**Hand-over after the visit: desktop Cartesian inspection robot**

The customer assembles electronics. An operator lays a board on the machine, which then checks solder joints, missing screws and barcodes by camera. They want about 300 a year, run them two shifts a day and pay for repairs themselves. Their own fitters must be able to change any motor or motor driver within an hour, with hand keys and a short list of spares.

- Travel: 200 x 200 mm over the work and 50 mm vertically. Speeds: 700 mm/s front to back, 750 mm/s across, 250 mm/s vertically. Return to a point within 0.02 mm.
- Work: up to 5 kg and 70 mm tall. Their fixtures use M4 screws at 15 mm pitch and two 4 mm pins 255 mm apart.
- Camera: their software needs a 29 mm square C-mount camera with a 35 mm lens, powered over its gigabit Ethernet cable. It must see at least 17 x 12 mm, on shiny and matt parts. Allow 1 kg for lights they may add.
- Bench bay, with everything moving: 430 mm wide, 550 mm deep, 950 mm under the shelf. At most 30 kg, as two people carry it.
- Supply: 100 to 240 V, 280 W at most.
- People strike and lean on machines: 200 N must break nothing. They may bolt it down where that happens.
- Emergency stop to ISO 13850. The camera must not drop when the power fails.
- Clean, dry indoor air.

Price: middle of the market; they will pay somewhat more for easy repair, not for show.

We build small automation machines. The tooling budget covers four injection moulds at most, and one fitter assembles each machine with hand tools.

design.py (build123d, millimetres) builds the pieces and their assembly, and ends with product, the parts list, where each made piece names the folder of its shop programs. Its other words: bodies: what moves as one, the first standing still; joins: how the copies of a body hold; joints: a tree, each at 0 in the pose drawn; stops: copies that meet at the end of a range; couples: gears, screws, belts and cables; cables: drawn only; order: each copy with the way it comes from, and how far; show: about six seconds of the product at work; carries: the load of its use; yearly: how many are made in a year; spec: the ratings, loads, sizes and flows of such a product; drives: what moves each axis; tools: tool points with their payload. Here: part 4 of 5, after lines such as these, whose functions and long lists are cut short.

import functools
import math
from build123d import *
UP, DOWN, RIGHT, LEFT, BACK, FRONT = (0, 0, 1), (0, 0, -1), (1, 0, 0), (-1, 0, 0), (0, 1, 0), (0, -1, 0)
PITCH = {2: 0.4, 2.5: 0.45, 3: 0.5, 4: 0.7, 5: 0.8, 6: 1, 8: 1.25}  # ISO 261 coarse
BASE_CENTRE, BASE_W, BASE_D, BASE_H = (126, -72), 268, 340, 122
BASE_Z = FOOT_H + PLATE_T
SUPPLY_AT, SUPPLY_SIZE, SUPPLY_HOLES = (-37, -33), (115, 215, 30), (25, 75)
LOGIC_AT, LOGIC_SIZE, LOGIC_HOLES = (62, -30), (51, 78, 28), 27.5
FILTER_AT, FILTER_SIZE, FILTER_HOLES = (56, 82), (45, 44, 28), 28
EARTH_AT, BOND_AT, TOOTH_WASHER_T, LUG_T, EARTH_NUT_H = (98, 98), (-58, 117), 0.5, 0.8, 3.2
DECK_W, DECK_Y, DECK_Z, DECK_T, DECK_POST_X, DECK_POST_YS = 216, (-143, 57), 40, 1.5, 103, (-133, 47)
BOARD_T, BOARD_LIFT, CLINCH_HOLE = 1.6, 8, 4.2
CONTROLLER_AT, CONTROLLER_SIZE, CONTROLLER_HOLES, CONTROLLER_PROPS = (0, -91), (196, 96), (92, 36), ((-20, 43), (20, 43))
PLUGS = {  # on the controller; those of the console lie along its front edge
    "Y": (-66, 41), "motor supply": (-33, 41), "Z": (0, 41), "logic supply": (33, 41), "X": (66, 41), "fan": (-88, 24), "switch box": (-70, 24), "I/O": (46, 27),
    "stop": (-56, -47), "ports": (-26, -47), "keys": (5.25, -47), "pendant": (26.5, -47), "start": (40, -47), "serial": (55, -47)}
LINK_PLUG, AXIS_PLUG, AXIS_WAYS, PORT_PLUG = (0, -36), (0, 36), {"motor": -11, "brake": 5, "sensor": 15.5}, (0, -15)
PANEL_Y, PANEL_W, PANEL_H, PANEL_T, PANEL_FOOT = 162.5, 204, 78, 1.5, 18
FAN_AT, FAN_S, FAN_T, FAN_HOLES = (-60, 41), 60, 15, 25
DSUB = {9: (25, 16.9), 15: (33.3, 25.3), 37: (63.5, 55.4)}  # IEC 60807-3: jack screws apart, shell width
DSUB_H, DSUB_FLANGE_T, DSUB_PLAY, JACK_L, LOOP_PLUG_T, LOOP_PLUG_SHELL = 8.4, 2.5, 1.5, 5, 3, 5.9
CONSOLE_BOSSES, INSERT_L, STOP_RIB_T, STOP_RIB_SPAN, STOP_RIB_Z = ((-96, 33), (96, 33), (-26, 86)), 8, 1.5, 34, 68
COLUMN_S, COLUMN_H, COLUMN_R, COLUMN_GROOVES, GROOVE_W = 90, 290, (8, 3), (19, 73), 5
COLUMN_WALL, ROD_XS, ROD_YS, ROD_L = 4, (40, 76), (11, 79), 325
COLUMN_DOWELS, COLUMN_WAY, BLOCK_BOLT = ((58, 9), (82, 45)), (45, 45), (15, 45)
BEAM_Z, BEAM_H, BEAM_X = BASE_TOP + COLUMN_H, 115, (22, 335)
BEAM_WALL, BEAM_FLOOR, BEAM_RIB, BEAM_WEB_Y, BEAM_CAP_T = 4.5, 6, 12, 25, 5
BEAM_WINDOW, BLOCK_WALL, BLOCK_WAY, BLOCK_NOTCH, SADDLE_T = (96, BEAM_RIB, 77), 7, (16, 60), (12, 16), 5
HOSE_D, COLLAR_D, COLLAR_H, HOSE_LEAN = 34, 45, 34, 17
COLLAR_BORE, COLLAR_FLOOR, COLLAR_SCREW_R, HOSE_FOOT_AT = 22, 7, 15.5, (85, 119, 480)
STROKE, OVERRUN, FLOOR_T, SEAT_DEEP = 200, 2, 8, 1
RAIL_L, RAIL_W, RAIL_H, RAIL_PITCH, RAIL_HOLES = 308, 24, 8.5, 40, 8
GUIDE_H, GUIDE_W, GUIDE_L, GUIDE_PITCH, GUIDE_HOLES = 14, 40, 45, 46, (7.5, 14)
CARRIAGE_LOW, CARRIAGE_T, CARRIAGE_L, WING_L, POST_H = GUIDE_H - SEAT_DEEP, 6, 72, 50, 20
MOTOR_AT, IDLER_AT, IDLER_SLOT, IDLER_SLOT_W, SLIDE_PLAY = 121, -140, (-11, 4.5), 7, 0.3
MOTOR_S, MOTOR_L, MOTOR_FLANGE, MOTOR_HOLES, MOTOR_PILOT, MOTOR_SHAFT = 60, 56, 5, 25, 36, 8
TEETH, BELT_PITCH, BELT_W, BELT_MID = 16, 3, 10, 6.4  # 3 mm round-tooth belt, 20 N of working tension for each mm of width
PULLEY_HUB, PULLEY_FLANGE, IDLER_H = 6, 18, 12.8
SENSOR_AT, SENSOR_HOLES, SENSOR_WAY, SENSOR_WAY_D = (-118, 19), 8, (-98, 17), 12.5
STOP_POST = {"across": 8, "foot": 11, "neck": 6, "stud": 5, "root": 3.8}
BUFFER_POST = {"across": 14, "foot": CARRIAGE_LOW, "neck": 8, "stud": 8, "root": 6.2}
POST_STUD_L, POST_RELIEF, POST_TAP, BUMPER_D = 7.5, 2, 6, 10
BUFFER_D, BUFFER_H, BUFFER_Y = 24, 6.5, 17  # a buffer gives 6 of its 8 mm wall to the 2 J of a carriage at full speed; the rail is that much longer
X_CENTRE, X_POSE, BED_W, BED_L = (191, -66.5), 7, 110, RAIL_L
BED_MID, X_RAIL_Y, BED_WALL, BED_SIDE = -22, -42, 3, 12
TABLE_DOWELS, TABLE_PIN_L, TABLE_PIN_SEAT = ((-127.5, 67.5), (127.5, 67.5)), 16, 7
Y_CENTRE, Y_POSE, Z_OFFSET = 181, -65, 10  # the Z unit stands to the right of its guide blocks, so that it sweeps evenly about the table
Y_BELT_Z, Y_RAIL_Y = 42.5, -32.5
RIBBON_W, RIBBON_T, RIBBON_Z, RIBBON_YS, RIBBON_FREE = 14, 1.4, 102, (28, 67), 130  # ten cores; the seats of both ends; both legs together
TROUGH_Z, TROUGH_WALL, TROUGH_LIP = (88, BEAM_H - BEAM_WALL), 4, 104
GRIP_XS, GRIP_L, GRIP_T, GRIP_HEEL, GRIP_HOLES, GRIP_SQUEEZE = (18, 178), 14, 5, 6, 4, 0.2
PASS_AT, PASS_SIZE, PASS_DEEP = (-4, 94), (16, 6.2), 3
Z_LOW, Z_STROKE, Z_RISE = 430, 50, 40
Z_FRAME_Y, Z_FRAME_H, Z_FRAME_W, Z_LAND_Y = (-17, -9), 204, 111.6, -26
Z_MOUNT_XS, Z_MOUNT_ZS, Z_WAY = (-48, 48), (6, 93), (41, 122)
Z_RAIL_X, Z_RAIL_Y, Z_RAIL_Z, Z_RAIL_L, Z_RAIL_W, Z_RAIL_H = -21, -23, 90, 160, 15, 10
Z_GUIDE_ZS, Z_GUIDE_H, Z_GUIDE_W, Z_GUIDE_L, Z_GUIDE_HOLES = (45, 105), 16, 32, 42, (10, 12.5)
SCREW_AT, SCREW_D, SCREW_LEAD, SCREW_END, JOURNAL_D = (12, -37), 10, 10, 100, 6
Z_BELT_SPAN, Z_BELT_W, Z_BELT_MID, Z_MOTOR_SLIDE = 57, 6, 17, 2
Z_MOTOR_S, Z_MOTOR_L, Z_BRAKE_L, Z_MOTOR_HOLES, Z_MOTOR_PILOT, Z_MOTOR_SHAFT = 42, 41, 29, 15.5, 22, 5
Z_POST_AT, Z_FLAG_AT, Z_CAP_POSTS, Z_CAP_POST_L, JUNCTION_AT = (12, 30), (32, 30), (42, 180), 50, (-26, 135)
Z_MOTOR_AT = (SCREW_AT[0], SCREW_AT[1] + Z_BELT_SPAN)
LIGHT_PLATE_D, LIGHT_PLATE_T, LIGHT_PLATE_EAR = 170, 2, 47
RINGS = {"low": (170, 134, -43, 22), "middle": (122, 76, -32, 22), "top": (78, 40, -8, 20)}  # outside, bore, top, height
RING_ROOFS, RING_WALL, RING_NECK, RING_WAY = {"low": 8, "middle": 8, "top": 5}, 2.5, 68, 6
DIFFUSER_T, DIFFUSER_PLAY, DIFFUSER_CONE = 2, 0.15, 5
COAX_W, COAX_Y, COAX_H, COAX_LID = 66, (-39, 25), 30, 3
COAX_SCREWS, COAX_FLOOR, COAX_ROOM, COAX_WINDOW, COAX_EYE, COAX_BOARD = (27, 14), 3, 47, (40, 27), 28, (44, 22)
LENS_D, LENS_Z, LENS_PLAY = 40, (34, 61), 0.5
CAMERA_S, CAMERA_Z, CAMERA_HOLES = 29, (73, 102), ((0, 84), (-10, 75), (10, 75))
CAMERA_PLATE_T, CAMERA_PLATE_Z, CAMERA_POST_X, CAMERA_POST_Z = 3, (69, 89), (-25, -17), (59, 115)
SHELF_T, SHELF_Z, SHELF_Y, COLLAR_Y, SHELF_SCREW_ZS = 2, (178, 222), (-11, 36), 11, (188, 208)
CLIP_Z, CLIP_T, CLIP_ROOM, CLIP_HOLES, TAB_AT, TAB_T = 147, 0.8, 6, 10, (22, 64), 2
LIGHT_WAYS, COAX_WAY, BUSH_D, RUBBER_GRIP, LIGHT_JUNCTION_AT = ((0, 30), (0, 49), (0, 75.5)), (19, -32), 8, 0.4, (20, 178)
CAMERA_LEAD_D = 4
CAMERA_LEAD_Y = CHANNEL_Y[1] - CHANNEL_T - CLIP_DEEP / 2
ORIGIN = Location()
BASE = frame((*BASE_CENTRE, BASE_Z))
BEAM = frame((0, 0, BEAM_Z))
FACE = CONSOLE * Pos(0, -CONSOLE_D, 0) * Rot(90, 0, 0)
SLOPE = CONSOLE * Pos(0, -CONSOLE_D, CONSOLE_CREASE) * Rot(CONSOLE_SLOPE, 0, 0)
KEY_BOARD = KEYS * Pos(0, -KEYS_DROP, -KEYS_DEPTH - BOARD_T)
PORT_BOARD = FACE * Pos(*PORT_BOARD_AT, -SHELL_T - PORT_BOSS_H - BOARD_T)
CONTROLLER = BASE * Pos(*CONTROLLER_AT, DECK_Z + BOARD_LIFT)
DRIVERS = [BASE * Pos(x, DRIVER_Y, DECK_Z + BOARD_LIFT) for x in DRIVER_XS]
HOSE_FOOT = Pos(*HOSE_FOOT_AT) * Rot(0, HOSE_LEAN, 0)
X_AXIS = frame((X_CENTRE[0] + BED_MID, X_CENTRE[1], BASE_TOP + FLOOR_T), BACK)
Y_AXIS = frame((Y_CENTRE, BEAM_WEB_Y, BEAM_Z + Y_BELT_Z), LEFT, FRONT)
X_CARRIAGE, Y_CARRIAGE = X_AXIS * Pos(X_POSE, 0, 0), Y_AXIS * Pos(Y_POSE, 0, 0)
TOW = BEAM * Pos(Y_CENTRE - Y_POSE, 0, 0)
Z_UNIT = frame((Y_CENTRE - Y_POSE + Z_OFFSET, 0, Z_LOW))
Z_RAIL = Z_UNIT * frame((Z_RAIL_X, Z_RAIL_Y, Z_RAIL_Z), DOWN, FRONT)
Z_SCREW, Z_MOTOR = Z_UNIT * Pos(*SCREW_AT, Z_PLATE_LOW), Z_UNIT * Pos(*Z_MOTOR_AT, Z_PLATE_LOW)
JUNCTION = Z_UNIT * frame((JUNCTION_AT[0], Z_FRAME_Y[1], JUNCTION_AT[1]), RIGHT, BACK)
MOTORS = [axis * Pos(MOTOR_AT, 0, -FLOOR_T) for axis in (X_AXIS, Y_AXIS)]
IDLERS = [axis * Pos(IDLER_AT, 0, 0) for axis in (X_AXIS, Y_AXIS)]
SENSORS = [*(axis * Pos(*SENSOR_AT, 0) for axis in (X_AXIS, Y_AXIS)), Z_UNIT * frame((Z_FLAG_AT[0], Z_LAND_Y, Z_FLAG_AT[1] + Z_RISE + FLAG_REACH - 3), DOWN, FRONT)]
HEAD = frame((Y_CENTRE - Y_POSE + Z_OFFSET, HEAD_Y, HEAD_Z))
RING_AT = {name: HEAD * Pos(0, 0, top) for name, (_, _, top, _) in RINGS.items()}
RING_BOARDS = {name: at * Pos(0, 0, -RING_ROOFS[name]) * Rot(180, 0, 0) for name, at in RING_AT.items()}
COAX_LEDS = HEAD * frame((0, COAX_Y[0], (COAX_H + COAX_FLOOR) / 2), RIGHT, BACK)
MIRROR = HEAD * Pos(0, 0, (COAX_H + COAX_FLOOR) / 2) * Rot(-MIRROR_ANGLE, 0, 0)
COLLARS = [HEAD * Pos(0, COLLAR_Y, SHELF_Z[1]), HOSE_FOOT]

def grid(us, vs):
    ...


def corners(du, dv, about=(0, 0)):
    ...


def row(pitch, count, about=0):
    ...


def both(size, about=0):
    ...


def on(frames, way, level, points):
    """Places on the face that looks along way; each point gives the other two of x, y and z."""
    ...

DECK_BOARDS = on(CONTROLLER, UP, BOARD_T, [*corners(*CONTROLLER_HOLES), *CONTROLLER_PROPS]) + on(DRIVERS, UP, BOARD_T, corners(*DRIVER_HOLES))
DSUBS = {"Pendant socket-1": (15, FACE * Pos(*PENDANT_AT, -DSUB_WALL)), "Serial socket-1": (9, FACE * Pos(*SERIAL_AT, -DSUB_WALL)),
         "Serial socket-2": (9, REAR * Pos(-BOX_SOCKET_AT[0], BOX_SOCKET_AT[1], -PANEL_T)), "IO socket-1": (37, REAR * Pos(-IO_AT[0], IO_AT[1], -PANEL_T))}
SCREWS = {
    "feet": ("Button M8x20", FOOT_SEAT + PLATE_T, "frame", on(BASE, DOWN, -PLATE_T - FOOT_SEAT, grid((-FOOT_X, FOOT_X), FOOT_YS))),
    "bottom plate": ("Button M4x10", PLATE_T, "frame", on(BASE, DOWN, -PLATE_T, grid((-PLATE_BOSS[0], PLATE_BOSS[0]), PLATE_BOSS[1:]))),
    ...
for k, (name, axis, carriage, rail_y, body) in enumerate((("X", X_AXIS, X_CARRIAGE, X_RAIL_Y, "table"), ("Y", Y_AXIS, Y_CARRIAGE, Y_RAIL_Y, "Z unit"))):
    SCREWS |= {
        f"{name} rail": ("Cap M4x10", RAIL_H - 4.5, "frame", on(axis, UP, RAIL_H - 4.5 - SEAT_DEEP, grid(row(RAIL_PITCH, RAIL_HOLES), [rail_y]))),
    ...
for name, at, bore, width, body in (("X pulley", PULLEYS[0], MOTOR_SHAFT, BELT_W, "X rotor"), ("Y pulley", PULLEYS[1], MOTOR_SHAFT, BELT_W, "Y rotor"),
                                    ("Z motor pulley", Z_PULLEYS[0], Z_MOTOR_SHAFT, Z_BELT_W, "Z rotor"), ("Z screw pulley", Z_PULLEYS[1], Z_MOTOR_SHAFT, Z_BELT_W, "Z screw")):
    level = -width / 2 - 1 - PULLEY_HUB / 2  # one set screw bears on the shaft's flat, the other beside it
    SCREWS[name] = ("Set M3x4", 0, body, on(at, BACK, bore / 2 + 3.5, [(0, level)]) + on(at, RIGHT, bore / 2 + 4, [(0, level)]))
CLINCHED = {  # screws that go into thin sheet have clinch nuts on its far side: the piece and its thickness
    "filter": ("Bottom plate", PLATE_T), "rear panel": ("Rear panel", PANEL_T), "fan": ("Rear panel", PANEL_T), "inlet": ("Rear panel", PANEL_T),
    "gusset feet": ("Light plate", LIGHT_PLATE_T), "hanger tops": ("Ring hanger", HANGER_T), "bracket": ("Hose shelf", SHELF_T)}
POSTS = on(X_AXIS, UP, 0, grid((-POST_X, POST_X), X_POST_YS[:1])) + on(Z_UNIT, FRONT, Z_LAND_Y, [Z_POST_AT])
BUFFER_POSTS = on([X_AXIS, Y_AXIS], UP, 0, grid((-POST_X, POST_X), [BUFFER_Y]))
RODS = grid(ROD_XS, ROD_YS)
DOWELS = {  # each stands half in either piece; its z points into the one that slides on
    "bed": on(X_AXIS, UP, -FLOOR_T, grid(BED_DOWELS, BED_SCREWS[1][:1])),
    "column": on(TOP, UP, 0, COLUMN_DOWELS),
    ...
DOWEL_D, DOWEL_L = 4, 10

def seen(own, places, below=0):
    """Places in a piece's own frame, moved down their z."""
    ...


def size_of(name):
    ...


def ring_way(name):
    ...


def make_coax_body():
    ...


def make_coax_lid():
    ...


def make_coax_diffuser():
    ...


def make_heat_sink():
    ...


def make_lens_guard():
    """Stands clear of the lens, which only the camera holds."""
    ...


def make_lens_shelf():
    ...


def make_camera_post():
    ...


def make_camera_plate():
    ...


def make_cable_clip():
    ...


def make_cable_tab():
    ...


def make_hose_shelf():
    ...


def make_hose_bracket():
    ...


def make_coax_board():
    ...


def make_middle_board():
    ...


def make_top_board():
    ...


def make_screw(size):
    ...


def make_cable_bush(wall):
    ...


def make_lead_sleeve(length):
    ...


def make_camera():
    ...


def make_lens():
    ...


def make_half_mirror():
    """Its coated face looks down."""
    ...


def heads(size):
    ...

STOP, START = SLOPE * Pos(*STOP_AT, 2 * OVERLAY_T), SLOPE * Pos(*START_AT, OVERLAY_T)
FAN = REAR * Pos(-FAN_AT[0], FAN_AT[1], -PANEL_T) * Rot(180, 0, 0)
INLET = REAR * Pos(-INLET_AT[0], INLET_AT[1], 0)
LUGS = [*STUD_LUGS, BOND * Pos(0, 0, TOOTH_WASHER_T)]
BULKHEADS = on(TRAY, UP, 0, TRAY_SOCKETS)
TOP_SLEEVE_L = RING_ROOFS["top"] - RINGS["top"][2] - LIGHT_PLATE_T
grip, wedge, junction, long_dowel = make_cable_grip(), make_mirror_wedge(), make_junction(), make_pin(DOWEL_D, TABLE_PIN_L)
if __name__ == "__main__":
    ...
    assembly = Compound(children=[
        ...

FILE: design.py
        RING_BOARDS["middle"] * make_middle_board(),  # Middle board-1
        RING_BOARDS["top"] * make_top_board(),  # Top board-1
        HEAD * make_coax_body(),  # Coax body-1
        HEAD * make_coax_lid(),  # Coax lid-1
        HEAD * make_coax_diffuser(),  # Coax diffuser-1
        COAX_LEDS * make_coax_board(),  # Coax board-1
        HEAD * make_heat_sink(),  # Heat sink-1
        *[HEAD * Pos(x, 0, 0) * wedge for x in both(COAX_ROOM - DIFFUSER_T)],  # Mirror wedge
        MIRROR * make_half_mirror(),  # Half mirror-1
        HEAD * make_lens_guard(),  # Lens guard-1
        HEAD * make_lens_shelf(),  # Lens shelf-1
        HEAD * make_lens(),  # Lens-1
        HEAD * make_camera(),  # Camera-1
        HEAD * make_camera_post(),  # Camera post-1
        HEAD * make_camera_plate(),  # Camera plate-1
        *[place * make_cable_bush(LIGHT_PLATE_T) for place in on(HEAD, UP, 0, LIGHT_WAYS)],  # Cable bush
        HEAD * Pos(*COAX_WAY, COAX_H + COAX_LID) * make_cable_bush(COAX_LID),  # Long cable bush-1
        *[RING_AT[name] * Pos(*ring_way(name), -RING_ROOFS[name]) * make_lead_sleeve(RING_ROOFS[name]) for name in ("low", "middle")],  # Lead sleeve
        RING_AT["top"] * Pos(*ring_way("top"), -RING_ROOFS["top"]) * make_lead_sleeve(TOP_SLEEVE_L),  # Long lead sleeve-1
        HEAD * make_cable_clip(),  # Cable clip-1
        HEAD * make_cable_tab(),  # Cable tab-1
        HEAD * make_hose_shelf(),  # Hose shelf-1
        HEAD * make_hose_bracket(),  # Hose bracket-1
        *[place * make_screw("Button M2.5x6") for place in heads("Button M2.5x6")],  # Button screw M2.5x6
        *[place * make_screw("Button M3x5") for place in heads("Button M3x5")],  # Button screw M3x5
        *[place * make_screw("Button M3x6") for place in heads("Button M3x6")],  # Button screw M3x6
        *[place * make_screw("Button M3x8") for place in heads("Button M3x8")],  # Button screw M3x8
        *[place * make_screw("Button M3x10") for place in heads("Button M3x10")],  # Button screw M3x10
        *[place * make_screw("Button M3x12") for place in heads("Button M3x12")],  # Button screw M3x12
        *[place * make_screw("Button M4x6") for place in heads("Button M4x6")],  # Button screw M4x6
        *[place * make_screw("Button M4x8") for place in heads("Button M4x8")],  # Button screw M4x8
        *[place * make_screw("Button M4x10") for place in heads("Button M4x10")],  # Button screw M4x10
        *[place * make_screw("Button M4x12") for place in heads("Button M4x12")],  # Button screw M4x12
        *[place * make_screw("Button M4x16") for place in heads("Button M4x16")],  # Button screw M4x16
        *[place * make_screw("Button M8x20") for place in heads("Button M8x20")],  # Button screw M8x20
        *[place * make_screw("Cap M2x6") for place in heads("Cap M2x6")],  # Cap screw M2x6
        *[place * make_screw("Cap M3x6") for place in heads("Cap M3x6")],  # Cap screw M3x6
        *[place * make_screw("Cap M3x8") for place in heads("Cap M3x8")],  # Cap screw M3x8
        *[place * make_screw("Cap M3x10") for place in heads("Cap M3x10")],  # Cap screw M3x10
        *[place * make_screw("Cap M3x12") for place in heads("Cap M3x12")],  # Cap screw M3x12
        *[place * make_screw("Cap M3x18") for place in heads("Cap M3x18")],  # Cap screw M3x18
        *[place * make_screw("Cap M4x8") for place in heads("Cap M4x8")],  # Cap screw M4x8
        *[place * make_screw("Cap M4x10") for place in heads("Cap M4x10")],  # Cap screw M4x10
        *[place * make_screw("Cap M4x12") for place in heads("Cap M4x12")],  # Cap screw M4x12
        *[place * make_screw("Cap M4x18") for place in heads("Cap M4x18")],  # Cap screw M4x18
        *[place * make_screw("Cap M4x25") for place in heads("Cap M4x25")],  # Cap screw M4x25
        *[place * make_screw("Cap M4x30") for place in heads("Cap M4x30")],  # Cap screw M4x30
        *[place * make_screw("Cap M5x20") for place in heads("Cap M5x20")],  # Cap screw M5x20
        *[place * make_screw("Cap M5x25") for place in heads("Cap M5x25")],  # Cap screw M5x25
        *[place * make_screw("Cap M5x120") for place in heads("Cap M5x120")],  # Cap screw M5x120
        *[place * make_screw("Flat M3x6") for place in heads("Flat M3x6")],  # Flat screw M3x6
        *[place * make_screw("Flat M3x8") for place in heads("Flat M3x8")],  # Flat screw M3x8
        *[place * make_screw("Flat M3x10") for place in heads("Flat M3x10")],  # Flat screw M3x10
        *[place * make_screw("Flat M3x40") for place in heads("Flat M3x40")],  # Flat screw M3x40
        *[place * make_screw("Flat M4x12") for place in heads("Flat M4x12")],  # Flat screw M4x12
        *[place * make_screw("Flat M5x16") for place in heads("Flat M5x16")],  # Flat screw M5x16
        *[place * make_screw("Set M3x4") for place in heads("Set M3x4")],  # Set screw M3x4
        *[place * make_screw("Set M4x5") for place in heads("Set M4x5")],  # Set screw M4x5
        *[place * make_screw("Tapping 2.9x9.5") for place in heads("Tapping 2.9x9.5")],  # Tapping screw 2.9x9.5
    ])

# ---- the product
ALU, EXTRUDED, ALU_SHEET, STEEL, GALVANISED, STAINLESS = "aluminium 6061-T6", "aluminium 6063-T6", "aluminium 5052-H32", "steel DC01", "galvanised steel DX51D", "stainless steel 304"
STRONG_STEEL, TURNING_STEEL = "structural steel S355", "free-cutting steel 11SMnPb30"
WHITE, GREY, SATIN, BLACK = "#e2e3e5", "#77777a anodised aluminium", "#c4c5c8 anodised aluminium", "#232324 anodised aluminium"
MADE = {
    ("aluminium A356", f"{WHITE} paint"): ["Base"],
    ("ABS V0", f"{WHITE} plastic"): ["Console", "Z cover", "Z cap"],
    ("ABS", "#77777a plastic"): ["End cap"],
    ("PET", "black plastic"): ["Face overlay", "Slope overlay"],
    ("PET", f"{WHITE} translucent plastic"): ["Key film"],
    ("PET", "#e0a810 plastic"): ["Stop disc"],
    ("acrylic", f"{WHITE} plastic"): ["Low diffuser", "Middle diffuser", "Top diffuser", "Coax diffuser"],
    ("acrylic", "black plastic"): ["Mirror wedge"],
    (GALVANISED, "zinc steel"): ["Bottom plate", "Rear panel", "Board deck"],
    (STEEL, "zinc steel"): ["Home flag", "Z motor plate", "Table bridge", "Tow arm", "Bearing cap"],
    (TURNING_STEEL, "zinc steel"): ["Stop post", "Buffer post", "Idler nut"],
    (STRONG_STEEL, "zinc steel"): ["Cable tab"],
    (STRONG_STEEL, "black paint"): ["Rear bracket"],
    (STEEL, "black paint"): ["Hose foot", "Hose shelf", "Hose bracket", "Cable clip"],
    (STEEL, "#77777a paint"): ["Motor hatch"],
    (STRONG_STEEL, "#4a4a4d nickel"): ["Stand"],
    (STAINLESS, "stainless steel"): ["Light plate", "Ring hanger", "Ring strap"],
    (EXTRUDED, GREY): ["Column", "Beam", "Beam strip", "X bed", "Y carriage"],
    (EXTRUDED, SATIN): ["Head channel"],
    (EXTRUDED, BLACK): ["Heat sink"],
    (ALU_SHEET, GREY): ["X cover", "Z bottom plate"],
    (ALU_SHEET, SATIN): ["Right gusset", "Left gusset", "Camera plate", "Lens shelf"],
    (ALU_SHEET, BLACK): ["Coax lid"],
    (ALU, GREY): ["End block", "Table", "X carriage", "Z slide", "Z foot", "Hose collar"],
    (ALU, SATIN): ["Key frame"],
    (ALU, "aluminium"): ["Belt clamp", "Z frame", "Nut bracket", "Bearing block", "Cable grip"],
    (ALU, BLACK): ["Low ring", "Middle ring", "Top ring", "Coax body", "Lens guard", "Camera post"],
    ("FR4", "green plastic"): ["Controller board", "Driver board", "Key board", "Port board"],
    ("FR4", "white plastic"): ["Low board", "Middle board", "Top board", "Coax board"],
}
STANDARDS = {"Cap": "ISO4762", "Button": "ISO7380", "Flat": "ISO10642", "Set": "ISO4026", "Tapping": "TAPPING"}


def screw_name(size):
    return size.replace(" ", " screw ")


def copies(name, *numbers):
    return [f"{name}-{k}" for k in numbers]


def screw_copies(name):
    size = SCREWS[name][0]
    before = list(SCREWS)[:list(SCREWS).index(name)]
    first = 1 + sum(len(SCREWS[each][3]) for each in before if SCREWS[each][0] == size)
    return copies(screw_name(size), *range(first, first + len(SCREWS[name][3])))


def clinch_copies(name):
    first = 1 + sum(len(SCREWS[each][3]) for each in list(CLINCHED)[:list(CLINCHED).index(name)])
    return copies("Clinch nut", *range(first, first + len(SCREWS[name][3])))


def dowel_copies(name):
    first = 2 * list(DOWELS).index(name)
    return copies("Dowel", first + 1, first + 2)


def xyz(place, *point):
    return [round(v, 2) for v in (place * Pos(*point)).position]


def way(place, direction=UP):
    return [round(v, 4) + 0 for v in (place * Pos(*direction)).position - place.position]


def threads(places, d, depth, male=False, pitch=None):
    return [{"male": male, "d": d, "pitch": pitch or PITCH[d], "from": xyz(p, 0, 0, 0), "to": xyz(p, 0, 0, -depth)} for p in places]


def unit(name, material, finish, grams, *tapped_holes, **more):
    entry = {"bought": name, "material": material, "finish": finish, "grams": grams, **more}
    return entry | ({"threads": sum(tapped_holes, [])} if tapped_holes else {})


def post_unit(length, grams, stud=6):
    return unit(f"hexagon standoff M3 x {length}, male and female", "brass", "nickel", grams, threads([Pos(0, 0, length)], 3, min(8, length - 1.5)), threads([ORIGIN], 3, stud, True))


def dsub_unit(pins, grams):
    return unit(f"D-sub socket, {pins} pins, flange tapped M3", "steel", "nickel", grams, threads(on(ORIGIN, UP, 0, grid(both(DSUB[pins][0]), [0])), 3, DSUB_FLANGE_T))


def pulley_unit(width, shaft, grams):
    level = -width / 2 - 1 - PULLEY_HUB / 2
    holes = on(ORIGIN, BACK, PULLEY_FLANGE / 2, [(0, level)]) + on(ORIGIN, RIGHT, PULLEY_FLANGE / 2, [(0, level)])
    return unit(f"flanged toothed pulley, {BELT_PITCH} mm pitch, {TEETH} teeth, {width} wide, bore {shaft}", "aluminium", "aluminium", grams, threads(holes, 3, (PULLEY_FLANGE - shaft) / 2))


MOTOR = "five-phase stepper motor 60 x 56, 0.83 N m, 24 V 1.4 A"
Z_MOTOR_NAME = "five-phase stepper motor 42 x 41, 0.27 N m, 24 V 1.4 A, with power-off brake 0.22 N m, 24 V 2 W"
RAIL, Z_RAIL_NAME = f"profile rail 24 wide, {RAIL_L} long, with two carriages, 3.9 kN each", "profile rail 15, 160 long, with two carriages, 4.6 kN each"
IDLER, BALL_SCREW, BEARING = f"toothed idler, {BELT_PITCH} mm pitch, {TEETH} teeth, on two shielded ball bearings, bore 5", "ball screw and nut 10 x 10, thread 108 long, 2.1 kN", "angular contact ball bearing 706, 6 x 17 x 6, ground for pairing"
STOP_NAME, START_NAME = "emergency stop button 16 mm, 30 mm head, twist release, 2 NC, 24 V 1.5 A", "flat push button 22 mm, 1 NO, 24 V 1 A"
FAN_NAME = "axial fan with brushless motor, 60 x 60 x 15, 24 V 1.7 W, 28 m3/h"
BOUGHT = {
    "Foot": unit("rubber foot 28 x 8 with steel washer, for an M8 screw", "rubber", "black rubber", 6),
    "Motor supply": unit("enclosed power supply 100-240 V to 24 V 8.8 A, 200 W", "aluminium", "aluminium", 660, threads(on(ORIGIN, DOWN, 0, corners(*SUPPLY_HOLES)), 4, 5)),
    "Logic supply": unit("enclosed power supply 100-240 V to 24 V 1.1 A, 25 W", "aluminium", "aluminium", 200, threads(on(ORIGIN, DOWN, 0, grid([0], both(2 * LOGIC_HOLES))), 3, 5)),
    "Mains filter": unit("mains filter 250 V 6 A", "steel", "nickel", 90),
    "Mains inlet": unit("IEC 60320 C14 inlet with two-pole switch and fuse T4 A, 250 V 6 A", "PA6", "black plastic", 35),
    "Earth lug": unit("ring terminal M4, to 2.5 mm2", "copper", "tin", 1),
    "Tooth washer": unit("toothed lock washer M4, DIN 6797", "spring steel", "zinc steel", 0.1),
    "Clinch nut": {"bought": "CLINCH M3"},
    "Earth nut": {"bought": "ISO4032 M4"},
    "Fan frame": unit(FAN_NAME, "PBT-GF30", "black plastic", 24),
    "Fan rotor": unit(FAN_NAME, "PBT-GF30", "dark grey plastic", 17),
    "Deck post": unit(f"hexagon standoff M4 x {DECK_Z}", "brass", "nickel", 12, threads([Pos(0, 0, DECK_Z), Rot(180, 0, 0)], 4, 10)),
    "Board standoff": {"bought": f"STANDOFF M3x{BOARD_LIFT}"},
    "Console insert": {"bought": f"INSERT M4x{INSERT_L}"},
    "Stop button": unit(STOP_NAME, "PA6", "black plastic", 10, threads([ORIGIN], 16, 10, True, 1)),
    "Stop head": unit(STOP_NAME, "PA6", "#b8382c plastic", 6),
    "Stop nut": unit("panel nut M16 x 1", "PA6", "grey plastic", 1.5, threads([Pos(0, 0, 4)], 16, 4, False, 1)),
    "Start button": unit(START_NAME, "PA6", f"{WHITE} plastic", 12, threads([ORIGIN], 22, 10, True, 1)),
    "Start cap": unit(START_NAME, "PC", f"{WHITE} plastic", 2),
    "Start nut": unit("panel nut M22 x 1", "PA6", "grey plastic", 2, threads([Pos(0, 0, 3)], 22, 3, False, 1)),
    "Memory port": unit("USB A socket, upright, with bezel", "PA6", f"{WHITE} plastic", 4),
    "Network port": unit("RJ45 socket with magnetics, upright, with bezel", "PA6", f"{WHITE} plastic", 7),
    "Pendant socket": dsub_unit(15, 9),
    "Serial socket": dsub_unit(9, 7),
    "IO socket": dsub_unit(37, 17),
    "Jack screw": post_unit(JACK_L, 0.8, 4),
    "Loop plug": unit("D-sub loop-back plug, 9 pins, two loops", "PA6", "grey plastic", 8),
    "Tie rod": {"bought": f"ROD M8x{ROD_L}"},
    "Rod washer": {"bought": "ISO7089 M8"},
    "Rod nut": {"bought": "ISO4032 M8"},
    "Dowel": {"bought": f"ISO2338 {DOWEL_D}x{DOWEL_L}"},
    "Long dowel": {"bought": f"ISO2338 {DOWEL_D}x{TABLE_PIN_L}"},
    "Head socket": unit("M12 panel feed-through, A-coded, 8 pins, 30 V 2 A", "brass", "nickel", 18, threads([ORIGIN], 16, 12, True, 1.5)),
    "Camera socket": unit("M12 panel feed-through, X-coded, 8 pins, gigabit Ethernet with PoE, 60 V 0.5 A", "brass", "nickel", 18, threads([ORIGIN], 16, 12, True, 1.5)),
    "Head socket nut": unit("panel nut M16 x 1.5", "brass", "nickel", 3, threads([Pos(0, 0, 3)], 16, 3, False, 1.5)),
    "Cable saddle": unit("cable tie saddle, tapped M4", "aluminium", "aluminium", 3, threads([Pos(0, 0, SADDLE_T)], 4, SADDLE_T)),
    "Rail": unit(RAIL, "bearing steel", "ground steel", 458),
    "Guide block": unit(RAIL, "bearing steel", "ground steel", 75, threads(on(ORIGIN, UP, GUIDE_H, corners(*GUIDE_HOLES)), 3, 4.2)),
    "Motor stator": unit(MOTOR, "steel", "black paint", 600),
    "Motor rotor": unit(MOTOR, "steel", "bright steel", 200),
    "Drive pulley": pulley_unit(BELT_W, MOTOR_SHAFT, 7),
    "Idler wheel": unit(IDLER, "aluminium", "aluminium", 4),
    "Idler bearing": unit(IDLER, "bearing steel", "bright steel", 2),
    "Belt": unit(f"timing belt round-tooth {BELT_PITCH} mm, {BELT_W} wide, open, {2 * (MOTOR_AT - IDLER_AT) + TEETH * BELT_PITCH} long", "rubber", "black rubber", 14, flexible=True),
    "Home sensor": unit("slotted optical sensor 5 V 15 mA", "PC", "black plastic", 3),
    "Bumper": unit("urethane sleeve 5.6 x 10 x 8", "TPU", "orange rubber", 0.5),
    "Buffer": unit(f"cellular urethane buffer ring {BUFFER_POST['neck'] - RUBBER_GRIP} x {BUFFER_D} x {BUFFER_H}", "TPU", "black rubber", 1.7),
    "Cap post": post_unit(Z_CAP_POST_L, 10),
    "Junction": unit("junction for keyed plugs, 10 ways, 50 V 5 A", "PA6", "white plastic", 4),
    "Z rail": unit(Z_RAIL_NAME, "bearing steel", "ground steel", 170),
    "Z guide block": unit(Z_RAIL_NAME, "bearing steel", "ground steel", 60, threads(on(ORIGIN, UP, Z_GUIDE_H, corners(*Z_GUIDE_HOLES)), 3, 4.2)),
    "Ball screw": unit(BALL_SCREW, "bearing steel", "bright steel", 72, threads([Pos(0, 0, 6)], JOURNAL_D, 7, True, 0.75)),
    "Ball nut": unit(BALL_SCREW, "bearing steel", "grey steel", 90),
    "Bearing inner ring": unit(BEARING, "bearing steel", "bright steel", 2),
    "Bearing outer ring": unit(BEARING, "bearing steel", "bright steel", 4),
    "Lock nut": {"bought": "ISO4035 M6x0.75"},
    "Z stator": unit(Z_MOTOR_NAME, "steel", "black paint", 230, threads(on(ORIGIN, UP, 0, corners(Z_MOTOR_HOLES, Z_MOTOR_HOLES)), 3, 4.5)),
    "Z rotor": unit(Z_MOTOR_NAME, "steel", "bright steel", 80),
    "Z brake": unit(Z_MOTOR_NAME, "steel", "grey steel", 170),
    "Z pulley": pulley_unit(Z_BELT_W, Z_MOTOR_SHAFT, 7),
    "Z belt": unit(f"timing belt round-tooth {BELT_PITCH} mm, {Z_BELT_W} wide, endless, {2 * Z_BELT_SPAN + TEETH * BELT_PITCH} long", "rubber", "black rubber", 2.4, flexible=True),
    "Cable bush": unit(f"slit rubber grommet bush, {BUSH_D} mm hole, {LIGHT_PLATE_T} mm wall, bore 4", "rubber", "black rubber", 0.2),
    "Long cable bush": unit(f"slit rubber grommet bush, {BUSH_D} mm hole, {COAX_LID} mm wall, bore 4", "rubber", "black rubber", 0.2),
    "Lead sleeve": unit(f"silicone sleeve 3 x {RING_WAY + RUBBER_GRIP}, {RING_ROOFS['low']} long", "silicone", "black rubber", 0.1),
    "Long lead sleeve": unit(f"silicone sleeve 3 x {RING_WAY + RUBBER_GRIP}, {TOP_SLEEVE_L} long", "silicone", "black rubber", 0.2),
    "Half mirror": unit("plate beam splitter 46 x 35 x 1, 50:50 at 45 degrees, its back anti-reflection coated", "glass", "clear", 4),
    "Lens": unit("C-mount lens 35 mm f/2.8, inner focus", "aluminium", BLACK, 85, threads([Pos(0, 0, LENS_Z[1] + 4)], 25.4, 4, True, 0.794)),
    "Camera": unit("colour camera 29 x 29, C mount, 1/2.5 inch, 5 megapixels, GigE with PoE, 48 V 3 W", "aluminium", "black paint", 80,
                   threads(seen(HEAD, SCREWS["camera"][3], CAMERA_PLATE_T), 2, 4), threads([Pos(0, 0, LENS_Z[1] + 6)], 25.4, 6, False, 0.794)),
}
PIECES = {name: {"folder": name.lower().replace(" ", "_"), "material": material, "finish": finish} for (material, finish), names in MADE.items() for name in names}
PIECES["Key film"]["flexible"] = True
PIECES["Beam"]["threads"] = threads(on(ORIGIN, DOWN, 0, RODS), 8, BEAM_RIB)
for name, sizes in (("Stop post", STOP_POST), ("Buffer post", BUFFER_POST)):
    PIECES[name]["threads"] = threads([Pos(0, 0, -POST_RELIEF)], sizes["stud"], POST_STUD_L - POST_RELIEF, True) + threads([Pos(0, 0, POST_H)], 3, POST_TAP)
for name, places, sizes in (("X bed", seen(X_AXIS, POSTS[:2]), STOP_POST), ("Z frame", seen(Z_UNIT, POSTS[2:]), STOP_POST),
                            ("X bed", seen(X_AXIS, BUFFER_POSTS[:2]), BUFFER_POST), ("Beam", seen(BEAM, BUFFER_POSTS[2:]), BUFFER_POST)):
    PIECES[name]["threads"] = PIECES[name].get("threads", []) + threads(places, sizes["stud"], FLOOR_T)
PIECES |= BOUGHT | {screw_name(size): {"bought": f"{STANDARDS[size.split()[0]]} {size.split()[1]}"} for size, *_ in SCREWS.values()}


def one(*names):
    return [f"{name}-1" for name in names]


SLEEVES = {"low": "Lead sleeve-1", "middle": "Lead sleeve-2", "top": "Long lead sleeve-1"}
BODIES = {
    "frame": ["Base-1"],
    "table": [*one("X carriage", "Table bridge", "Table", "Belt clamp", "Home flag"), *copies("Guide block", 1, 2), *copies("Long dowel", 1, 2)],
    "Z unit": [*one("Y carriage", "Z frame", "Z bottom plate", "Z cover", "Z cap", "Junction", "Z rail", "Bearing block", "Z motor plate", "Z stator", "Z brake", "Z belt"),
               *one("Tow arm", "Cable grip", "Bearing cap", "Bumper"), *dowel_copies("bearing block"),
               "Belt clamp-2", "Home flag-2", "Home sensor-3", "Stop post-3", *copies("Guide block", 3, 4), *copies("Cap post", 1, 2),
               *copies("Bearing outer ring", 1, 2), *dowel_copies("Z frame")],
    "head": [*one("Z slide", "Z foot", "Ball nut", "Nut bracket", "Head channel", "Right gusset", "Left gusset", "Light plate", "Coax body", "Coax lid", "Coax diffuser", "Coax board", "Heat sink",
                  "Half mirror", "Lens guard", "Lens shelf", "Lens", "Camera", "Camera post", "Camera plate", "Cable clip", "Cable tab", "Hose shelf", "Hose bracket", "Hose collar"),
             *(f"{name.title()} {part}-1" for name in RINGS for part in ("ring", "diffuser", "board")), *copies("Ring hanger", 1, 2, 3, 4), *copies("Ring strap", 1, 2, 3, 4),
             "Home flag-3", *copies("Z guide block", 1, 2), *copies("Cable bush", 1, 2, 3), "Long cable bush-1", *SLEEVES.values(), *dowel_copies("head"), *dowel_copies("Z foot"),
             "Junction-2", *copies("Mirror wedge", 1, 2)],
    "X rotor": ["Motor rotor-1", "Drive pulley-1"], "X idler": ["Idler wheel-1"],
    "Y rotor": ["Motor rotor-2", "Drive pulley-2"], "Y idler": ["Idler wheel-2"],
    "Z rotor": ["Z rotor-1", "Z pulley-1"], "Z screw": ["Ball screw-1", "Z pulley-2", *copies("Lock nut", 1, 2), *copies("Bearing inner ring", 1, 2)],
    "fan": ["Fan rotor-1"], "stop head": ["Stop head-1"], "start cap": ["Start cap-1"],
}
for name, (_, _, body, _) in SCREWS.items():
    if body != "frame":
        BODIES[body] += screw_copies(name) + (clinch_copies(name) if name in CLINCHED else [])

DOWEL_SEATS = {"bed": "Base", "column": "Base", "beam": "Column", "Z frame": "Y carriage", "head": "Z foot", "Z foot": "Z slide", "bearing block": "Z frame"}
JOINS = [
    *([f"Board standoff-{k + 1}", "Board deck-1", "press"] for k in range(len(DECK_BOARDS))),
    *([f"Console insert-{k + 1}", "Console-1", "press"] for k in range(len(CONSOLE_BOSSES))),  # knurled and melted in
    *([dowel, f"{seat}-1", "press"] for name, seat in DOWEL_SEATS.items() for dowel in dowel_copies(name)),
    *([dowel, "X carriage-1", "press"] for dowel in copies("Long dowel", 1, 2)),
    ["Bumper-1", "Stop post-3", "press"], *([f"Buffer-{k}", f"Buffer post-{k}", "press"] for k in (1, 2, 3, 4)),
    *([nut, f"{piece}-{k if piece == 'Ring hanger' else 1}", "press"] for name, (piece, _) in CLINCHED.items() for k, nut in enumerate(clinch_copies(name), 1)),
    *([f"{name.title()} diffuser-1", f"{name.title()} ring-1", "glue"] for name in RINGS),
    ["Face overlay-1", "Console-1", "glue"], ["Slope overlay-1", "Console-1", "glue"], ["Key frame-1", "Slope overlay-1", "glue"], ["Key film-1", "Key frame-1", "glue"],
    *([sleeve, f"{name.title()} ring-1", "press"] for name, sleeve in SLEEVES.items()),
    *([bush, "Light plate-1", "press"] for bush in copies("Cable bush", 1, 2, 3)), ["Long cable bush-1", "Coax lid-1", "press"],
    ["Memory port-1", "Port board-1", "solder"], ["Network port-1", "Port board-1", "solder"],
    *([copy, f"Mirror wedge-{k}", "glue"] for copy in ("Coax body-1", "Half mirror-1") for k in (1, 2)),
    ["Coax diffuser-1", "Coax body-1", "glue"], ["Coax board-1", "Heat sink-1", "glue"],
]


def joint(name, kind, on_body, moves, place, axis=UP, **more):
    return {"name": name, "type": kind, "on": on_body, "moves": moves, "at": xyz(place, 0, 0, 0), "axis": way(place, axis), **more}


X_RANGE, Y_RANGE, Z_RANGE = both(STROKE, -X_POSE), both(STROKE, Y_POSE), (Z_RISE - Z_STROKE, Z_RISE)
JOINTS = [
    joint("X", "slide", "frame", "table", X_CARRIAGE * Pos(0, X_RAIL_Y, RAIL_H / 2), RIGHT, range=X_RANGE),
    joint("Y", "slide", "frame", "Z unit", Y_CARRIAGE * Pos(0, Y_RAIL_Y, RAIL_H / 2), LEFT, range=Y_RANGE),
    joint("Z", "slide", "Z unit", "head", Z_RAIL * Pos(0, 0, Z_RAIL_H / 2), LEFT, range=Z_RANGE),
    *(joint(f"{name} {part}", "hinge", "frame", f"{name} {part}", places[k]) for k, name in enumerate("XY") for part, places in (("rotor", MOTORS), ("idler", IDLERS))),
    joint("Z screw", "hinge", "Z unit", "Z screw", Z_SCREW),
    joint("Z rotor", "hinge", "Z unit", "Z rotor", Z_MOTOR),
    joint("fan", "hinge", "frame", "fan", FAN),
    joint("stop", "slide", "frame", "stop head", STOP, DOWN, range=(0, 3.5), holds_by=["Stop head-1", "Stop button-1"]),
    joint("start", "slide", "frame", "start cap", START, DOWN, range=(0, 2.5), holds_by=["Start cap-1", "Start button-1"]),  # the spring inside the unit brings it back
]
TURN = 360 / (TEETH * BELT_PITCH)
COUPLES = [
    {"follows": "X rotor", "drive": "X", "ratio": TURN, "between": ["Drive pulley-1", "Belt clamp-1"], "belt": "Belt-1"},
    {"follows": "X idler", "drive": "X rotor", "between": ["Idler wheel-1", "Drive pulley-1"], "belt": "Belt-1"},
    {"follows": "Y rotor", "drive": "Y", "ratio": -TURN, "between": ["Drive pulley-2", "Belt clamp-2"], "belt": "Belt-2"},
    {"follows": "Y idler", "drive": "Y rotor", "between": ["Idler wheel-2", "Drive pulley-2"], "belt": "Belt-2"},
    {"follows": "Z screw", "drive": "Z", "ratio": -360 / SCREW_LEAD, "between": ["Ball screw-1", "Ball nut-1"], "unit": True},
    {"follows": "Z rotor", "drive": "Z screw", "between": ["Z pulley-1", "Z pulley-2"], "belt": "Z belt-1"},
]
# Standing on its rubber feet the robot ramps Y at 3.5 m/s2 (25 N, 11 N m against the 17 N m of its weight) and reaches full speed in 80 mm;
# the full force of Y is for a robot that is bolted down by the threads of its feet
DRIVES = [
    {"joint": "X", "by": ["Motor stator-1", "Motor rotor-1"], "rated": 43, "peak": 65, "speed": 700},
    {"joint": "Y", "by": ["Motor stator-2", "Motor rotor-2"], "rated": 43, "peak": 65, "speed": 750},
    {"joint": "Z", "by": ["Z stator-1", "Z rotor-1"], "rated": 75, "peak": 120, "speed": 250, "brake": True},
]

def via(place, *points, body="frame"):
    return [(body, (place * Pos(*p)).position) for p in points]


def run(d, corners_):
    """The points and directions of a cable that runs straight between corners, each rounded to three and a half diameters."""
    points = [p for _, p in corners_]
    legs = [b - a for a, b in zip(points, points[1:])]
    room = [leg.length * (1 if k in (0, len(legs) - 1) else 0.5) - 0.4 for k, leg in enumerate(legs)]
    through = [(corners_[0][0], points[0], legs[0])]
    for k, (body, point) in enumerate(corners_[1:-1]):
        back = min(3.5 * d * math.tan(math.radians(legs[k].get_angle(legs[k + 1])) / 2), room[k], room[k + 1])
        through += [(body, point - legs[k].normalized() * back, legs[k]), (body, point + legs[k + 1].normalized() * back, legs[k + 1])]
    through.append((corners_[-1][0], points[-1], legs[-1]))
    return [[body, [round(v, 1) for v in point], [round(v, 3) + 0 for v in heading.normalized()]] for body, point, heading in through]


def cable(d, colour, *parts):
    return {"d": d, "finish": f"{colour} rubber", "through": run(d, sum(parts, []))}


def plug(board, at, rise, dx=0):
    """From an upright plug to the level at which the harnesses cross the boards."""
    return via(board, (at[0] + dx, at[1], BOARD_T), (at[0] + dx, at[1], rise))


def front_plug(name, dx=0):
    """From the console through the notch and a service loop over the boards to a plug on the controller's front edge."""
    (x, y), wall = PLUGS[name], -BASE_D / 2 - CONTROLLER_AT[1]
    low, high, far = LANE - 1, LANE + 19, y + 0.7 * SERVICE_LOOP
    return via(CONTROLLER, *((x + dx, *p) for p in ((wall - 10, 4), (wall + 15, 4), (wall + 15, high), (far, high), (far, low), (y - 9, low), (y - 9, 4), (y + 6, 4))))


def axis_plug(k, what):
    """From a driver's plug through a service loop over the boards."""
    x, y, z, turn = AXIS_PLUG[0] + AXIS_WAYS[what], AXIS_PLUG[1], LANE + 8 + 4 * list(AXIS_WAYS).index(what), -30 if k else 30
    return via(DRIVERS[k], (x, y, BOARD_T), (x, y, z), (x, y - SERVICE_LOOP, z), (x + turn, y - SERVICE_LOOP, z), (x + turn, y, z))


def terminal(at, size, count, k, level):
    x, y = at[0] + row(9, count)[k], at[1] + size[1] / 2 - 7.5
    return via(BASE, (x, y, 19), (x, y, level))


def motor_terminal(k, level=34):
    return terminal(SUPPLY_AT, SUPPLY_SIZE, 7, k, level)


def logic_terminal(k):
    return terminal(LOGIC_AT, LOGIC_SIZE, 5, k, 34)


def from_lug(k, rise=0):
    return via(LUGS[k], (16, 0, 2), (25, 0, 2)) + (via(LUGS[k], (25, 0, rise)) if rise else [])


def up_the_column(dx, dy, top):
    """Through the base's roof, the column and the notch in the end block's floor."""
    (x0, y0), (x1, y1) = COLUMN_WAY, BLOCK_WAY
    low = via(ORIGIN, (x0 + dx, y0 + 4 + dy, BASE_Z + DECK_Z + BOARD_LIFT + LANE + 8), (x0 + dx, y0 + 4 + dy, BEAM_Z - 130))
    return low + via(BEAM, (x1 + dx, y1 + dy, -40), (x1 + dx, y1 + dy, top))


def hose_path(dx=0, dy=0):
    """From the rear collar's mouth over the Z cover to the head's collar."""
    lean, across = way(HOSE_FOOT), [round(v, 3) for v in Vector(*(b - a for a, b in zip(xyz(HOSE_FOOT, 0, 0, HOSE_LEGS[0])[:2], xyz(COLLARS[0], 0, 0, 0)))).normalized()]
    return [["frame", xyz(HOSE_FOOT, dx, dy, COLLAR_FLOOR), lean], ["frame", xyz(HOSE_FOOT, dx, dy, HOSE_LEGS[0]), lean], ["Z unit", xyz(Pos(*HOSE_TOP), dx, dy, 0), across],
            ["head", xyz(COLLARS[0], dx, dy, HOSE_LEGS[1]), list(DOWN)], ["head", xyz(COLLARS[0], dx, dy, COLLAR_FLOOR), list(DOWN)]]


def head_cable(d, socket, dx, dy, *points):
    """From a socket on the rear bracket through the hose to a point of the head."""
    rise = via(BULKHEADS[socket], (dx / 3, dy / 3, 14), (dx / 3, dy / 3, 120)) + via(HOSE_FOOT, (dx, dy, -110), (dx, dy, -4))
    drop = via(HEAD, (dx, COLLAR_Y + dy, SHELF_Z[1] - 4), (dx, COLLAR_Y + dy, SHELF_Z[1] - 22), *points, body="head")
    return {"d": d, "finish": "black rubber", "through": run(d, rise) + hose_path(dx, dy) + run(d, drop)}


def light_lead(k, corner, *points):
    """From its plug at the head's junction down the channel's corner to a light."""
    x, z = row(4, 4, LIGHT_JUNCTION_AT[0])[k], LIGHT_JUNCTION_AT[1] - 6
    return cable(2, "black", via(HEAD, (x, corner[1], z), (x, corner[1], z - 8), (*corner, z - 22), *points, body="head"))


def ring_lead(k, name, corner):
    y, roof = ring_way(name)[1], RINGS[name][2] - RING_ROOFS[name]
    return light_lead(k, corner, (*corner, 11), (0, y, 11), (0, y, roof))


def z_cable(what, shift):
    """One core of the flat cable: up the column, along the trough, round the rolling loop, through the carriage's arm and up behind the Z frame."""
    near, far, z = RIBBON_YS[0] + RIBBON_T / 2, RIBBON_YS[1] - RIBBON_T / 2, RIBBON_Z + shift
    bend, x = (RIBBON_FREE + GRIP_L + sum(GRIP_XS) + Y_CENTRE - Y_POSE) / 2, PASS_AT[0] - shift
    fixed = axis_plug(2, what) + up_the_column(-3, shift, TROUGH_Z[0] + 6 + shift / 3) + via(BEAM, (60, far, z), (bend, far, z))
    loop = ["frame", xyz(BEAM, bend + (far - near) / 2, (far + near) / 2, z), list(FRONT)]
    rear, (jx, jz) = Z_FRAME_Y[1], JUNCTION_AT
    carriage = via(TOW, (x + 13, near, z), (x, near, PASS_AT[1] + 2.4), (x, rear + 1, PASS_AT[1] + 1), (x, rear + 1, BEAM_H - 3), body="Z unit")
    junction = via(Z_UNIT, (jx - shift, rear + 5, jz - 13), (jx - shift, rear + 5, jz - 6), body="Z unit")
    return {"d": RIBBON_T, "finish": "grey rubber", "through": [*run(RIBBON_T, fixed), loop, *run(RIBBON_T, via(BEAM, (bend, near, z)) + carriage + junction)]}


LANE, HOSE_LEGS, HOSE_TOP = 30, (232, 165), (205, 2, 788)
PAIR = (("red", -1.25), ("black", 1.25))
FILTER = BASE * Pos(*FILTER_AT, 0)
FILTER_TAB = FILTER_SIZE[1] / 2 + 8
SERVICE_LOOP = 100  # each lead between the base and its tray doubles back by this, so that it is plugged in with the tray lying beside the base

# Rails, and what hangs on them:
#   mains, 100 to 240 V, 280 W: inlet with switch and fuse, filter, both supplies (brown, blue); earth (green) from the inlet
#     to a stud in the bottom plate, and from there to the filter, both supplies and the base casting.
#   24 V 8.8 A from the motor supply to the controller, and there through a 2 A fuse to the fan (0.07 A) and the coils of two force-guided
#     relays, each by one closed contact of the stop button and one loop of the plug in the switch box's socket. On a stop the axes are
#     ramped down while capacitors hold the relays for 0.3 s; these close again only by the start button, and only if neither has welded.
#   24 V switched, behind both relays in series: the Z brake (0.08 A, fuse 0.5 A) and, through a soft start, three driver boards by their links
#     (2 A each at most, fuses 3 A). A relay that drops drains this rail, so the brake falls within 10 ms of the motor's torque; from 27 V a
#     resistor takes the braking energy.
#     Each driver feeds a five-phase motor from its motor plug, chopped by a shunt to 2.8 A a lead, which is 1.4 A a phase.
#   24 V 1.1 A from the logic supply to the controller's step-down converter, backed by the motor supply through a diode. Its 5 V (3 A) feeds
#     three home sensors on the drivers' sensor plugs (15 mA each), the memory port and the pendant; 3.3 V is made from that for the processor,
#     the start button, the key board, the port board and the serial lines. Each driver board makes its own 3.3 V from the switched rail.
#   The I/O socket is isolated by optocouplers and takes its 24 V from the user's side.
#   The inspection controller feeds the two sockets on the rear bracket: 24 V 0.5 A for the four lights (eight cores to the head's junction,
#     where each light plugs in), and gigabit Ethernet for the camera, which carries its data, its trigger and its 48 V 3 W.
# Z's motor, brake and sensor share one flat cable of ten 0.5 mm2 cores, 14 wide. It rolls at R18.8 between two grips in the beam's trough
CABLES = [
    {"d": HOSE_D, "finish": "black rubber", "through": hose_path()},
    head_cable(CAMERA_LEAD_D, 1, -3, 3, (0, CAMERA_LEAD_Y, CLIP_Z + 25), (0, CAMERA_LEAD_Y, CAMERA_Z[1] + 4.5), (-5, 11, CAMERA_Z[1] + 4.5)),
    head_cable(5, 0, 3, -2, (LIGHT_JUNCTION_AT[0] - 3, 26, LIGHT_JUNCTION_AT[1] + 3)),
    ring_lead(0, "top", (35, 28)), ring_lead(1, "middle", (35, 30.5)), ring_lead(2, "low", (37.5, 30.5)),
    light_lead(3, (37.5, 28), (37.5, 28, 42), (37.5, -14, 42), (*COAX_WAY, 42), (*COAX_WAY, 20), (COAX_WAY[0], COAX_Y[0] + BOARD_T, 20)),
    *(cable(2.2, colour, via(INLET, (x, 14, -31), (x, 14, -41)), via(FILTER, (tab, FILTER_TAB + 9, 14.4), (tab, FILTER_TAB, 14.4))) for colour, x, tab in (("brown", -5, 12), ("blue", 5, -12))),
    *(cable(2.2, colour, via(FILTER, (tab, -FILTER_TAB, 14.4), (tab, -FILTER_TAB - 20, 14.4), (tab, -FILTER_TAB - 32, 34)), logic_terminal(k)[::-1])
      for colour, tab, k in (("brown", 12, 1), ("blue", -12, 0))),
    *(cable(2.2, colour, via(FILTER, (tab, -FILTER_TAB, 14.4), (tab, -FILTER_TAB - 9 - k, 14.4), (-29, -FILTER_TAB - 9 - k, 26), (-29, -15, 34)), motor_terminal(6 - k)[::-1])
      for colour, tab, k in (("brown", 12, 1), ("blue", -12, 0))),
    cable(2.2, "green", via(INLET, (0, -11.5, -31), (0, -11.5, -41)), from_lug(0)[::-1]),
    cable(2.2, "green", from_lug(0), via(FILTER, (30, FILTER_TAB + 11, 21.4), (0, FILTER_TAB + 11, 21.4), (0, FILTER_TAB, 21.4))),
    cable(2.2, "green", from_lug(1, 30), via(BASE, (20, 73, 36)), motor_terminal(4)[::-1]),
    cable(2.2, "green", from_lug(1, 30), via(BASE, (88, 25, 34)), logic_terminal(2)[::-1]),
    cable(2.2, "green", from_lug(2, 62), via(BASE, (112, EARTH_AT[1] - SERVICE_LOOP, 82), (BOND_AT[0], EARTH_AT[1] - SERVICE_LOOP, 82)), from_lug(3, 25)[::-1]),
    *(cable(2.5, colour, motor_terminal(k, DECK_Z + BOARD_LIFT + LANE), plug(CONTROLLER, PLUGS["motor supply"], LANE, dx)[::-1]) for colour, k, dx in (("red", 0, -2), ("black", 2, 2))),
    *(cable(2, colour, logic_terminal(k), via(BASE, (116, 3 * k, 34), (116, 3 * k, DECK_Z + BOARD_LIFT + LANE)), plug(CONTROLLER, PLUGS["logic supply"], LANE, dx)[::-1])
      for colour, k, dx in (("red", 4, -2), ("black", 3, 2))),
    *(cable(3.5, "grey", plug(CONTROLLER, PLUGS[name], LANE - 6), plug(board, LINK_PLUG, LANE - 6)[::-1]) for name, board in zip("XYZ", DRIVERS)),
    *(cable(1.2, colour, via(BASE, *((FAN_AT[0] - 15 + dx, PANEL_Y - 6, z) for z in (FAN_AT[1] + FAN_S / 2, 82))), plug(CONTROLLER, PLUGS["fan"], 34, dx)[::-1]) for colour, dx in PAIR),
    cable(3, "grey", via(DSUBS["Serial socket-2"][1], (0, 0, -9), (0, 0, -24), (30, 0, -45), (40, 32, -70)), plug(CONTROLLER, PLUGS["switch box"], 34)[::-1]),
    cable(2, "grey", via(DSUBS["IO socket-1"][1], (0, 0, -9), (0, 0, -24), (10, 20, -50), (10, 62, -85)), plug(CONTROLLER, PLUGS["I/O"], 36)[::-1]),
    *(cable(1.5, "yellow", via(STOP, (*tab, -24), (*tab, -38)), front_plug("stop", dx)) for tab, dx in zip(corners(4, 3), row(2.5, 4))),
    *(cable(1.5, colour, via(START, (3.2 * dx, 0, -20), (3.2 * dx, 0, -35)), front_plug("start", dx)) for colour, dx in PAIR),
    cable(2.5, "grey", via(KEY_BOARD, (0, 0, 0), (0, 0, -18)), front_plug("keys")),
    cable(3, "grey", via(PORT_BOARD, (*PORT_PLUG, 0), (*PORT_PLUG, -18)), front_plug("ports")),
    cable(2.5, "grey", via(DSUBS["Pendant socket-1"][1], (0, 0, -9), (0, 0, -26)), front_plug("pendant")),
    cable(2.5, "grey", via(DSUBS["Serial socket-1"][1], (0, 0, -9), (0, 0, -26)), front_plug("serial")),
    cable(4, "black", axis_plug(0, "motor"), via(MOTORS[0], (-35, -MOTOR_S / 2 - 22, 8 - MOTOR_L), (0, -MOTOR_S / 2 - 22, 5 - MOTOR_L), (0, -MOTOR_S / 2 - 3, 5 - MOTOR_L))),
    cable(2, "grey", axis_plug(0, "sensor"), via(X_AXIS, (*SENSOR_WAY, -36), (*SENSOR_WAY, 2), (SENSOR_AT[0] + 11, SENSOR_AT[1], 2))),
    cable(4, "black", axis_plug(1, "motor"), up_the_column(2.5, -3, 75), via(MOTORS[1], (0, -32.5, -29.5), (0, -32.5, 9 - MOTOR_L))),
    cable(2, "grey", axis_plug(1, "sensor"), up_the_column(2.5, 4, 80),
          via(Y_AXIS, (60, -37.5, -30), (*SENSOR_WAY, -30), (*SENSOR_WAY, 2), (SENSOR_AT[0] + 11, SENSOR_AT[1], 2))),
    *(z_cable(what, shift) for what, shift in zip(AXIS_WAYS, row((RIBBON_W - RIBBON_T) / 2, 3))),
    *(cable(d, "black", via(JUNCTION, (dx, 0, 7), (dx, 0, Z_MOTOR_AT[1] - Z_FRAME_Y[1]), body="Z unit"), via(Z_MOTOR, (JUNCTION_AT[0] + dx - Z_MOTOR_AT[0], 0, z), (-Z_MOTOR_S / 2 - out, 0, z), body="Z unit"))
      for d, dx, z, out in ((3, -3, 5 - Z_MOTOR_L, 3), (2, 3, -17 - Z_MOTOR_L, 2))),
    cable(2, "grey", via(SENSORS[2], (-11, 0, 1.5), (-17, 0, 1.5), body="Z unit"),
          via(Z_UNIT, (Z_WAY[0], -28, Z_WAY[1]), (Z_WAY[0], -3, Z_WAY[1]), (0, -3, JUNCTION_AT[1]), (JUNCTION_AT[0] + 9.5, -3, JUNCTION_AT[1]), body="Z unit")),
]


# ---- order of assembly
def put(names, direction=None, travel=40, **more):
    names = [names] if isinstance(names, str) else names
    names = [name if name[0] == "@" or name.rpartition("-")[2].isdigit() else f"{name}-1" for name in names]
    return {"put": names} | ({"from": list(direction), "travel": travel} if direction else {}) | more


def fasten(*names, only=slice(None), beyond=12, **more):
    """One step for all screws of a set that come the same way."""
    steps = {}
    for name in names:
        for copy, place in list(zip(screw_copies(name), SCREWS[name][3]))[only]:
            steps.setdefault((name, *way(place)), []).append(copy)
    return [put(each, key[1:], size_of(key[0])[1] + beyond, **more) for key, each in steps.items()]


def clinch(*names, only=slice(None)):
    """Presses in the nuts of these sets of screws, from the sheet's far side."""
    steps = {}
    for name in names:
        for copy, place in list(zip(clinch_copies(name), SCREWS[name][3]))[only]:
            steps.setdefault(tuple(way(place, DOWN)), []).append(copy)
    return [put(each, direction, 10) for direction, each in steps.items()]


def group(name, *steps):
    return {"group": name, "steps": list(steps)}


def belt_axis(name, k, axis, carriage):
    """Motor, rail, buffers, belt, sensor and carriage of X or Y."""
    up, down, along = way(axis), way(axis, DOWN), way(axis, RIGHT)
    guides, covered = copies("Guide block", 2 * k - 1, 2 * k), (slice(3, 6), slice(0, 4))[k - 1]
    free = [slice(0, covered.start), slice(covered.stop, None)]
    aside = [(-90, 150)[k - 1] * v for v in along]
    return [
        group(f"{name} motor", put([f"Motor stator-{k}", f"Motor rotor-{k}"]), put(f"Drive pulley-{k}", up), *fasten(f"{name} pulley")),
        put(f"@{name} motor", down, 90), *fasten(f"{name} motor", beyond=MOTOR_L),
        put([f"Rail-{k}", *guides], up), *(step for part in free for step in fasten(f"{name} rail", only=part)), *fasten(f"{name} rail", only=covered, aside={guide: aside for guide in guides}),
        put(copies("Buffer post", 2 * k - 1, 2 * k), up),
        put([f"Idler bearing-{k}", f"Idler wheel-{k}"], up), put(f"Idler nut-{k}", down, 20), *fasten(f"{name} idler", f"{name} tension"),
        put(f"Home sensor-{k}", path=[way(axis, (0, -2, 5)), way(axis, (0, 0, 40))]), *fasten(f"{name} sensor"),
        put(f"Belt-{k}", in_place="wound"), put(f"Belt clamp-{k}", up), put(copies("Buffer", 2 * k - 1, 2 * k), up, 7.5),
        group(f"{name} carriage", put(carriage), put(f"Home flag-{k}", down), *fasten(f"{name} flag")), put(f"@{name} carriage", up, 50), *fasten(f"{name} guides", f"{name} clamp"),
    ]


def ring_light(name):
    title = name.title()
    return group(f"{name} light", put(f"{title} ring"), put(SLEEVES[name], UP), put(f"{title} board", DOWN), *fasten(f"{name} board"), put(f"{title} diffuser", DOWN))


OUT_FACE, IN_FACE, OUT_SLOPE, IN_SLOPE = way(FACE), way(FACE, DOWN), way(SLOPE), way(SLOPE, DOWN)
ORDER = [
    put("Base"), put(dowel_copies("bed") + dowel_copies("column"), UP), put("Tooth washer-2", DOWN, 130), put("Earth lug-4", DOWN, 130), *fasten("bond", beyond=130),
    group("X axis", put("X bed"), *belt_axis("X", 1, X_AXIS, "X carriage"), put(copies("Stop post", 1, 2), UP), put(copies("Long dowel", 1, 2), UP)),
    put("@X axis", UP, 90), *fasten("bed"), put("X cover", UP), *fasten("X cover"),
    put("Column", UP), put(dowel_copies("beam"), UP),
    group("Y axis", put("Beam"), *belt_axis("Y", 2, Y_AXIS, "Y carriage"), put(copies("Tie rod", 1, 2, 3, 4), DOWN),
          put("Cable grip-2", RIGHT, BEAM_X[1] - GRIP_XS[1] + GRIP_L), *fasten("fixed grip", beyond=COLUMN_S - RIBBON_YS[1]),
          group("tow arm", put("Tow arm"), put("Cable grip-1", BACK), *fasten("moving grip")), put("@tow arm", RIGHT, 90), *fasten("tow arm", beyond=55)),
    put("@Y axis", UP, ROD_L), put(copies("Rod washer", 1, 2, 3, 4), DOWN, 130), put(copies("Rod nut", 1, 2, 3, 4), DOWN, 130),
    group("end block", put("End block"), put("Cable saddle", RIGHT), *fasten("saddle")), put("@end block", LEFT), *fasten("end block", "block bolt"),
    put("Beam strip", RIGHT, BEAM_X[1]), *fasten("strip"), put("End cap", RIGHT), *fasten("end cap"),
    group("hose foot", put("Hose foot"), put("Hose collar-2", way(HOSE_FOOT)), *fasten("rear collar", "rear hose")),
    put("Motor hatch", BACK), *fasten("hatch"), put("@hose foot", BACK), *fasten("hose foot"),
    put("Rear bracket", BACK), *fasten("tray"), put(["Head socket", "Camera socket"], UP), put(copies("Head socket nut", 1, 2), DOWN),
    group("Z unit", put("Z frame"), put("Junction", BACK), *fasten("junction"), put(copies("Cap post", 1, 2), BACK),
          put(dowel_copies("bearing block"), UP), put("Stop post-3", FRONT), put("Bumper", FRONT), put("Home sensor-3", FRONT), *fasten("Z sensor"),
          put(["Z rail", *copies("Z guide block", 1, 2)], FRONT), *fasten("Z rail", only=slice(0, 4, 2)),
          *fasten("Z rail", only=slice(1, 4, 2), aside={"Z guide block-1": [0, 0, 12], "Z guide block-2": [0, 0, 32]}),
          group("slide", put("Z slide"), put(dowel_copies("Z foot"), DOWN), put("Home flag-3", BACK), *fasten("Z flag")), put("@slide", FRONT), *fasten("slide"),
          group("ball screw", put("Nut bracket"), put(["Ball screw", "Ball nut"], UP, 60), *fasten("ball nut")), put("@ball screw", UP, 140),
          put("Bearing block", UP, 50), *(put([f"Bearing inner ring-{k}", f"Bearing outer ring-{k}"], UP) for k in (1, 2)), *(put(f"Lock nut-{k}", UP) for k in (1, 2)),
          put("Bearing cap", UP), *fasten("bearing cap"),
          group("Z motor", put("Z motor plate"), put(["Z stator", "Z rotor", "Z brake"], DOWN), *fasten("Z motor")), put("@Z motor", UP, 100), *fasten("bearing block", "motor plate", "nut bracket"),
          put(copies("Z pulley", 1, 2), UP), *fasten("Z motor pulley", "Z screw pulley"), put("Z belt", in_place="wound"),
          put("Z bottom plate", DOWN, 60), *fasten("Z bottom"), put("Z foot", DOWN), *fasten("Z foot"), put(dowel_copies("head"), FRONT)),
    put(dowel_copies("Z frame"), FRONT), put("@Z unit", FRONT, 80), *fasten("Z frame"),
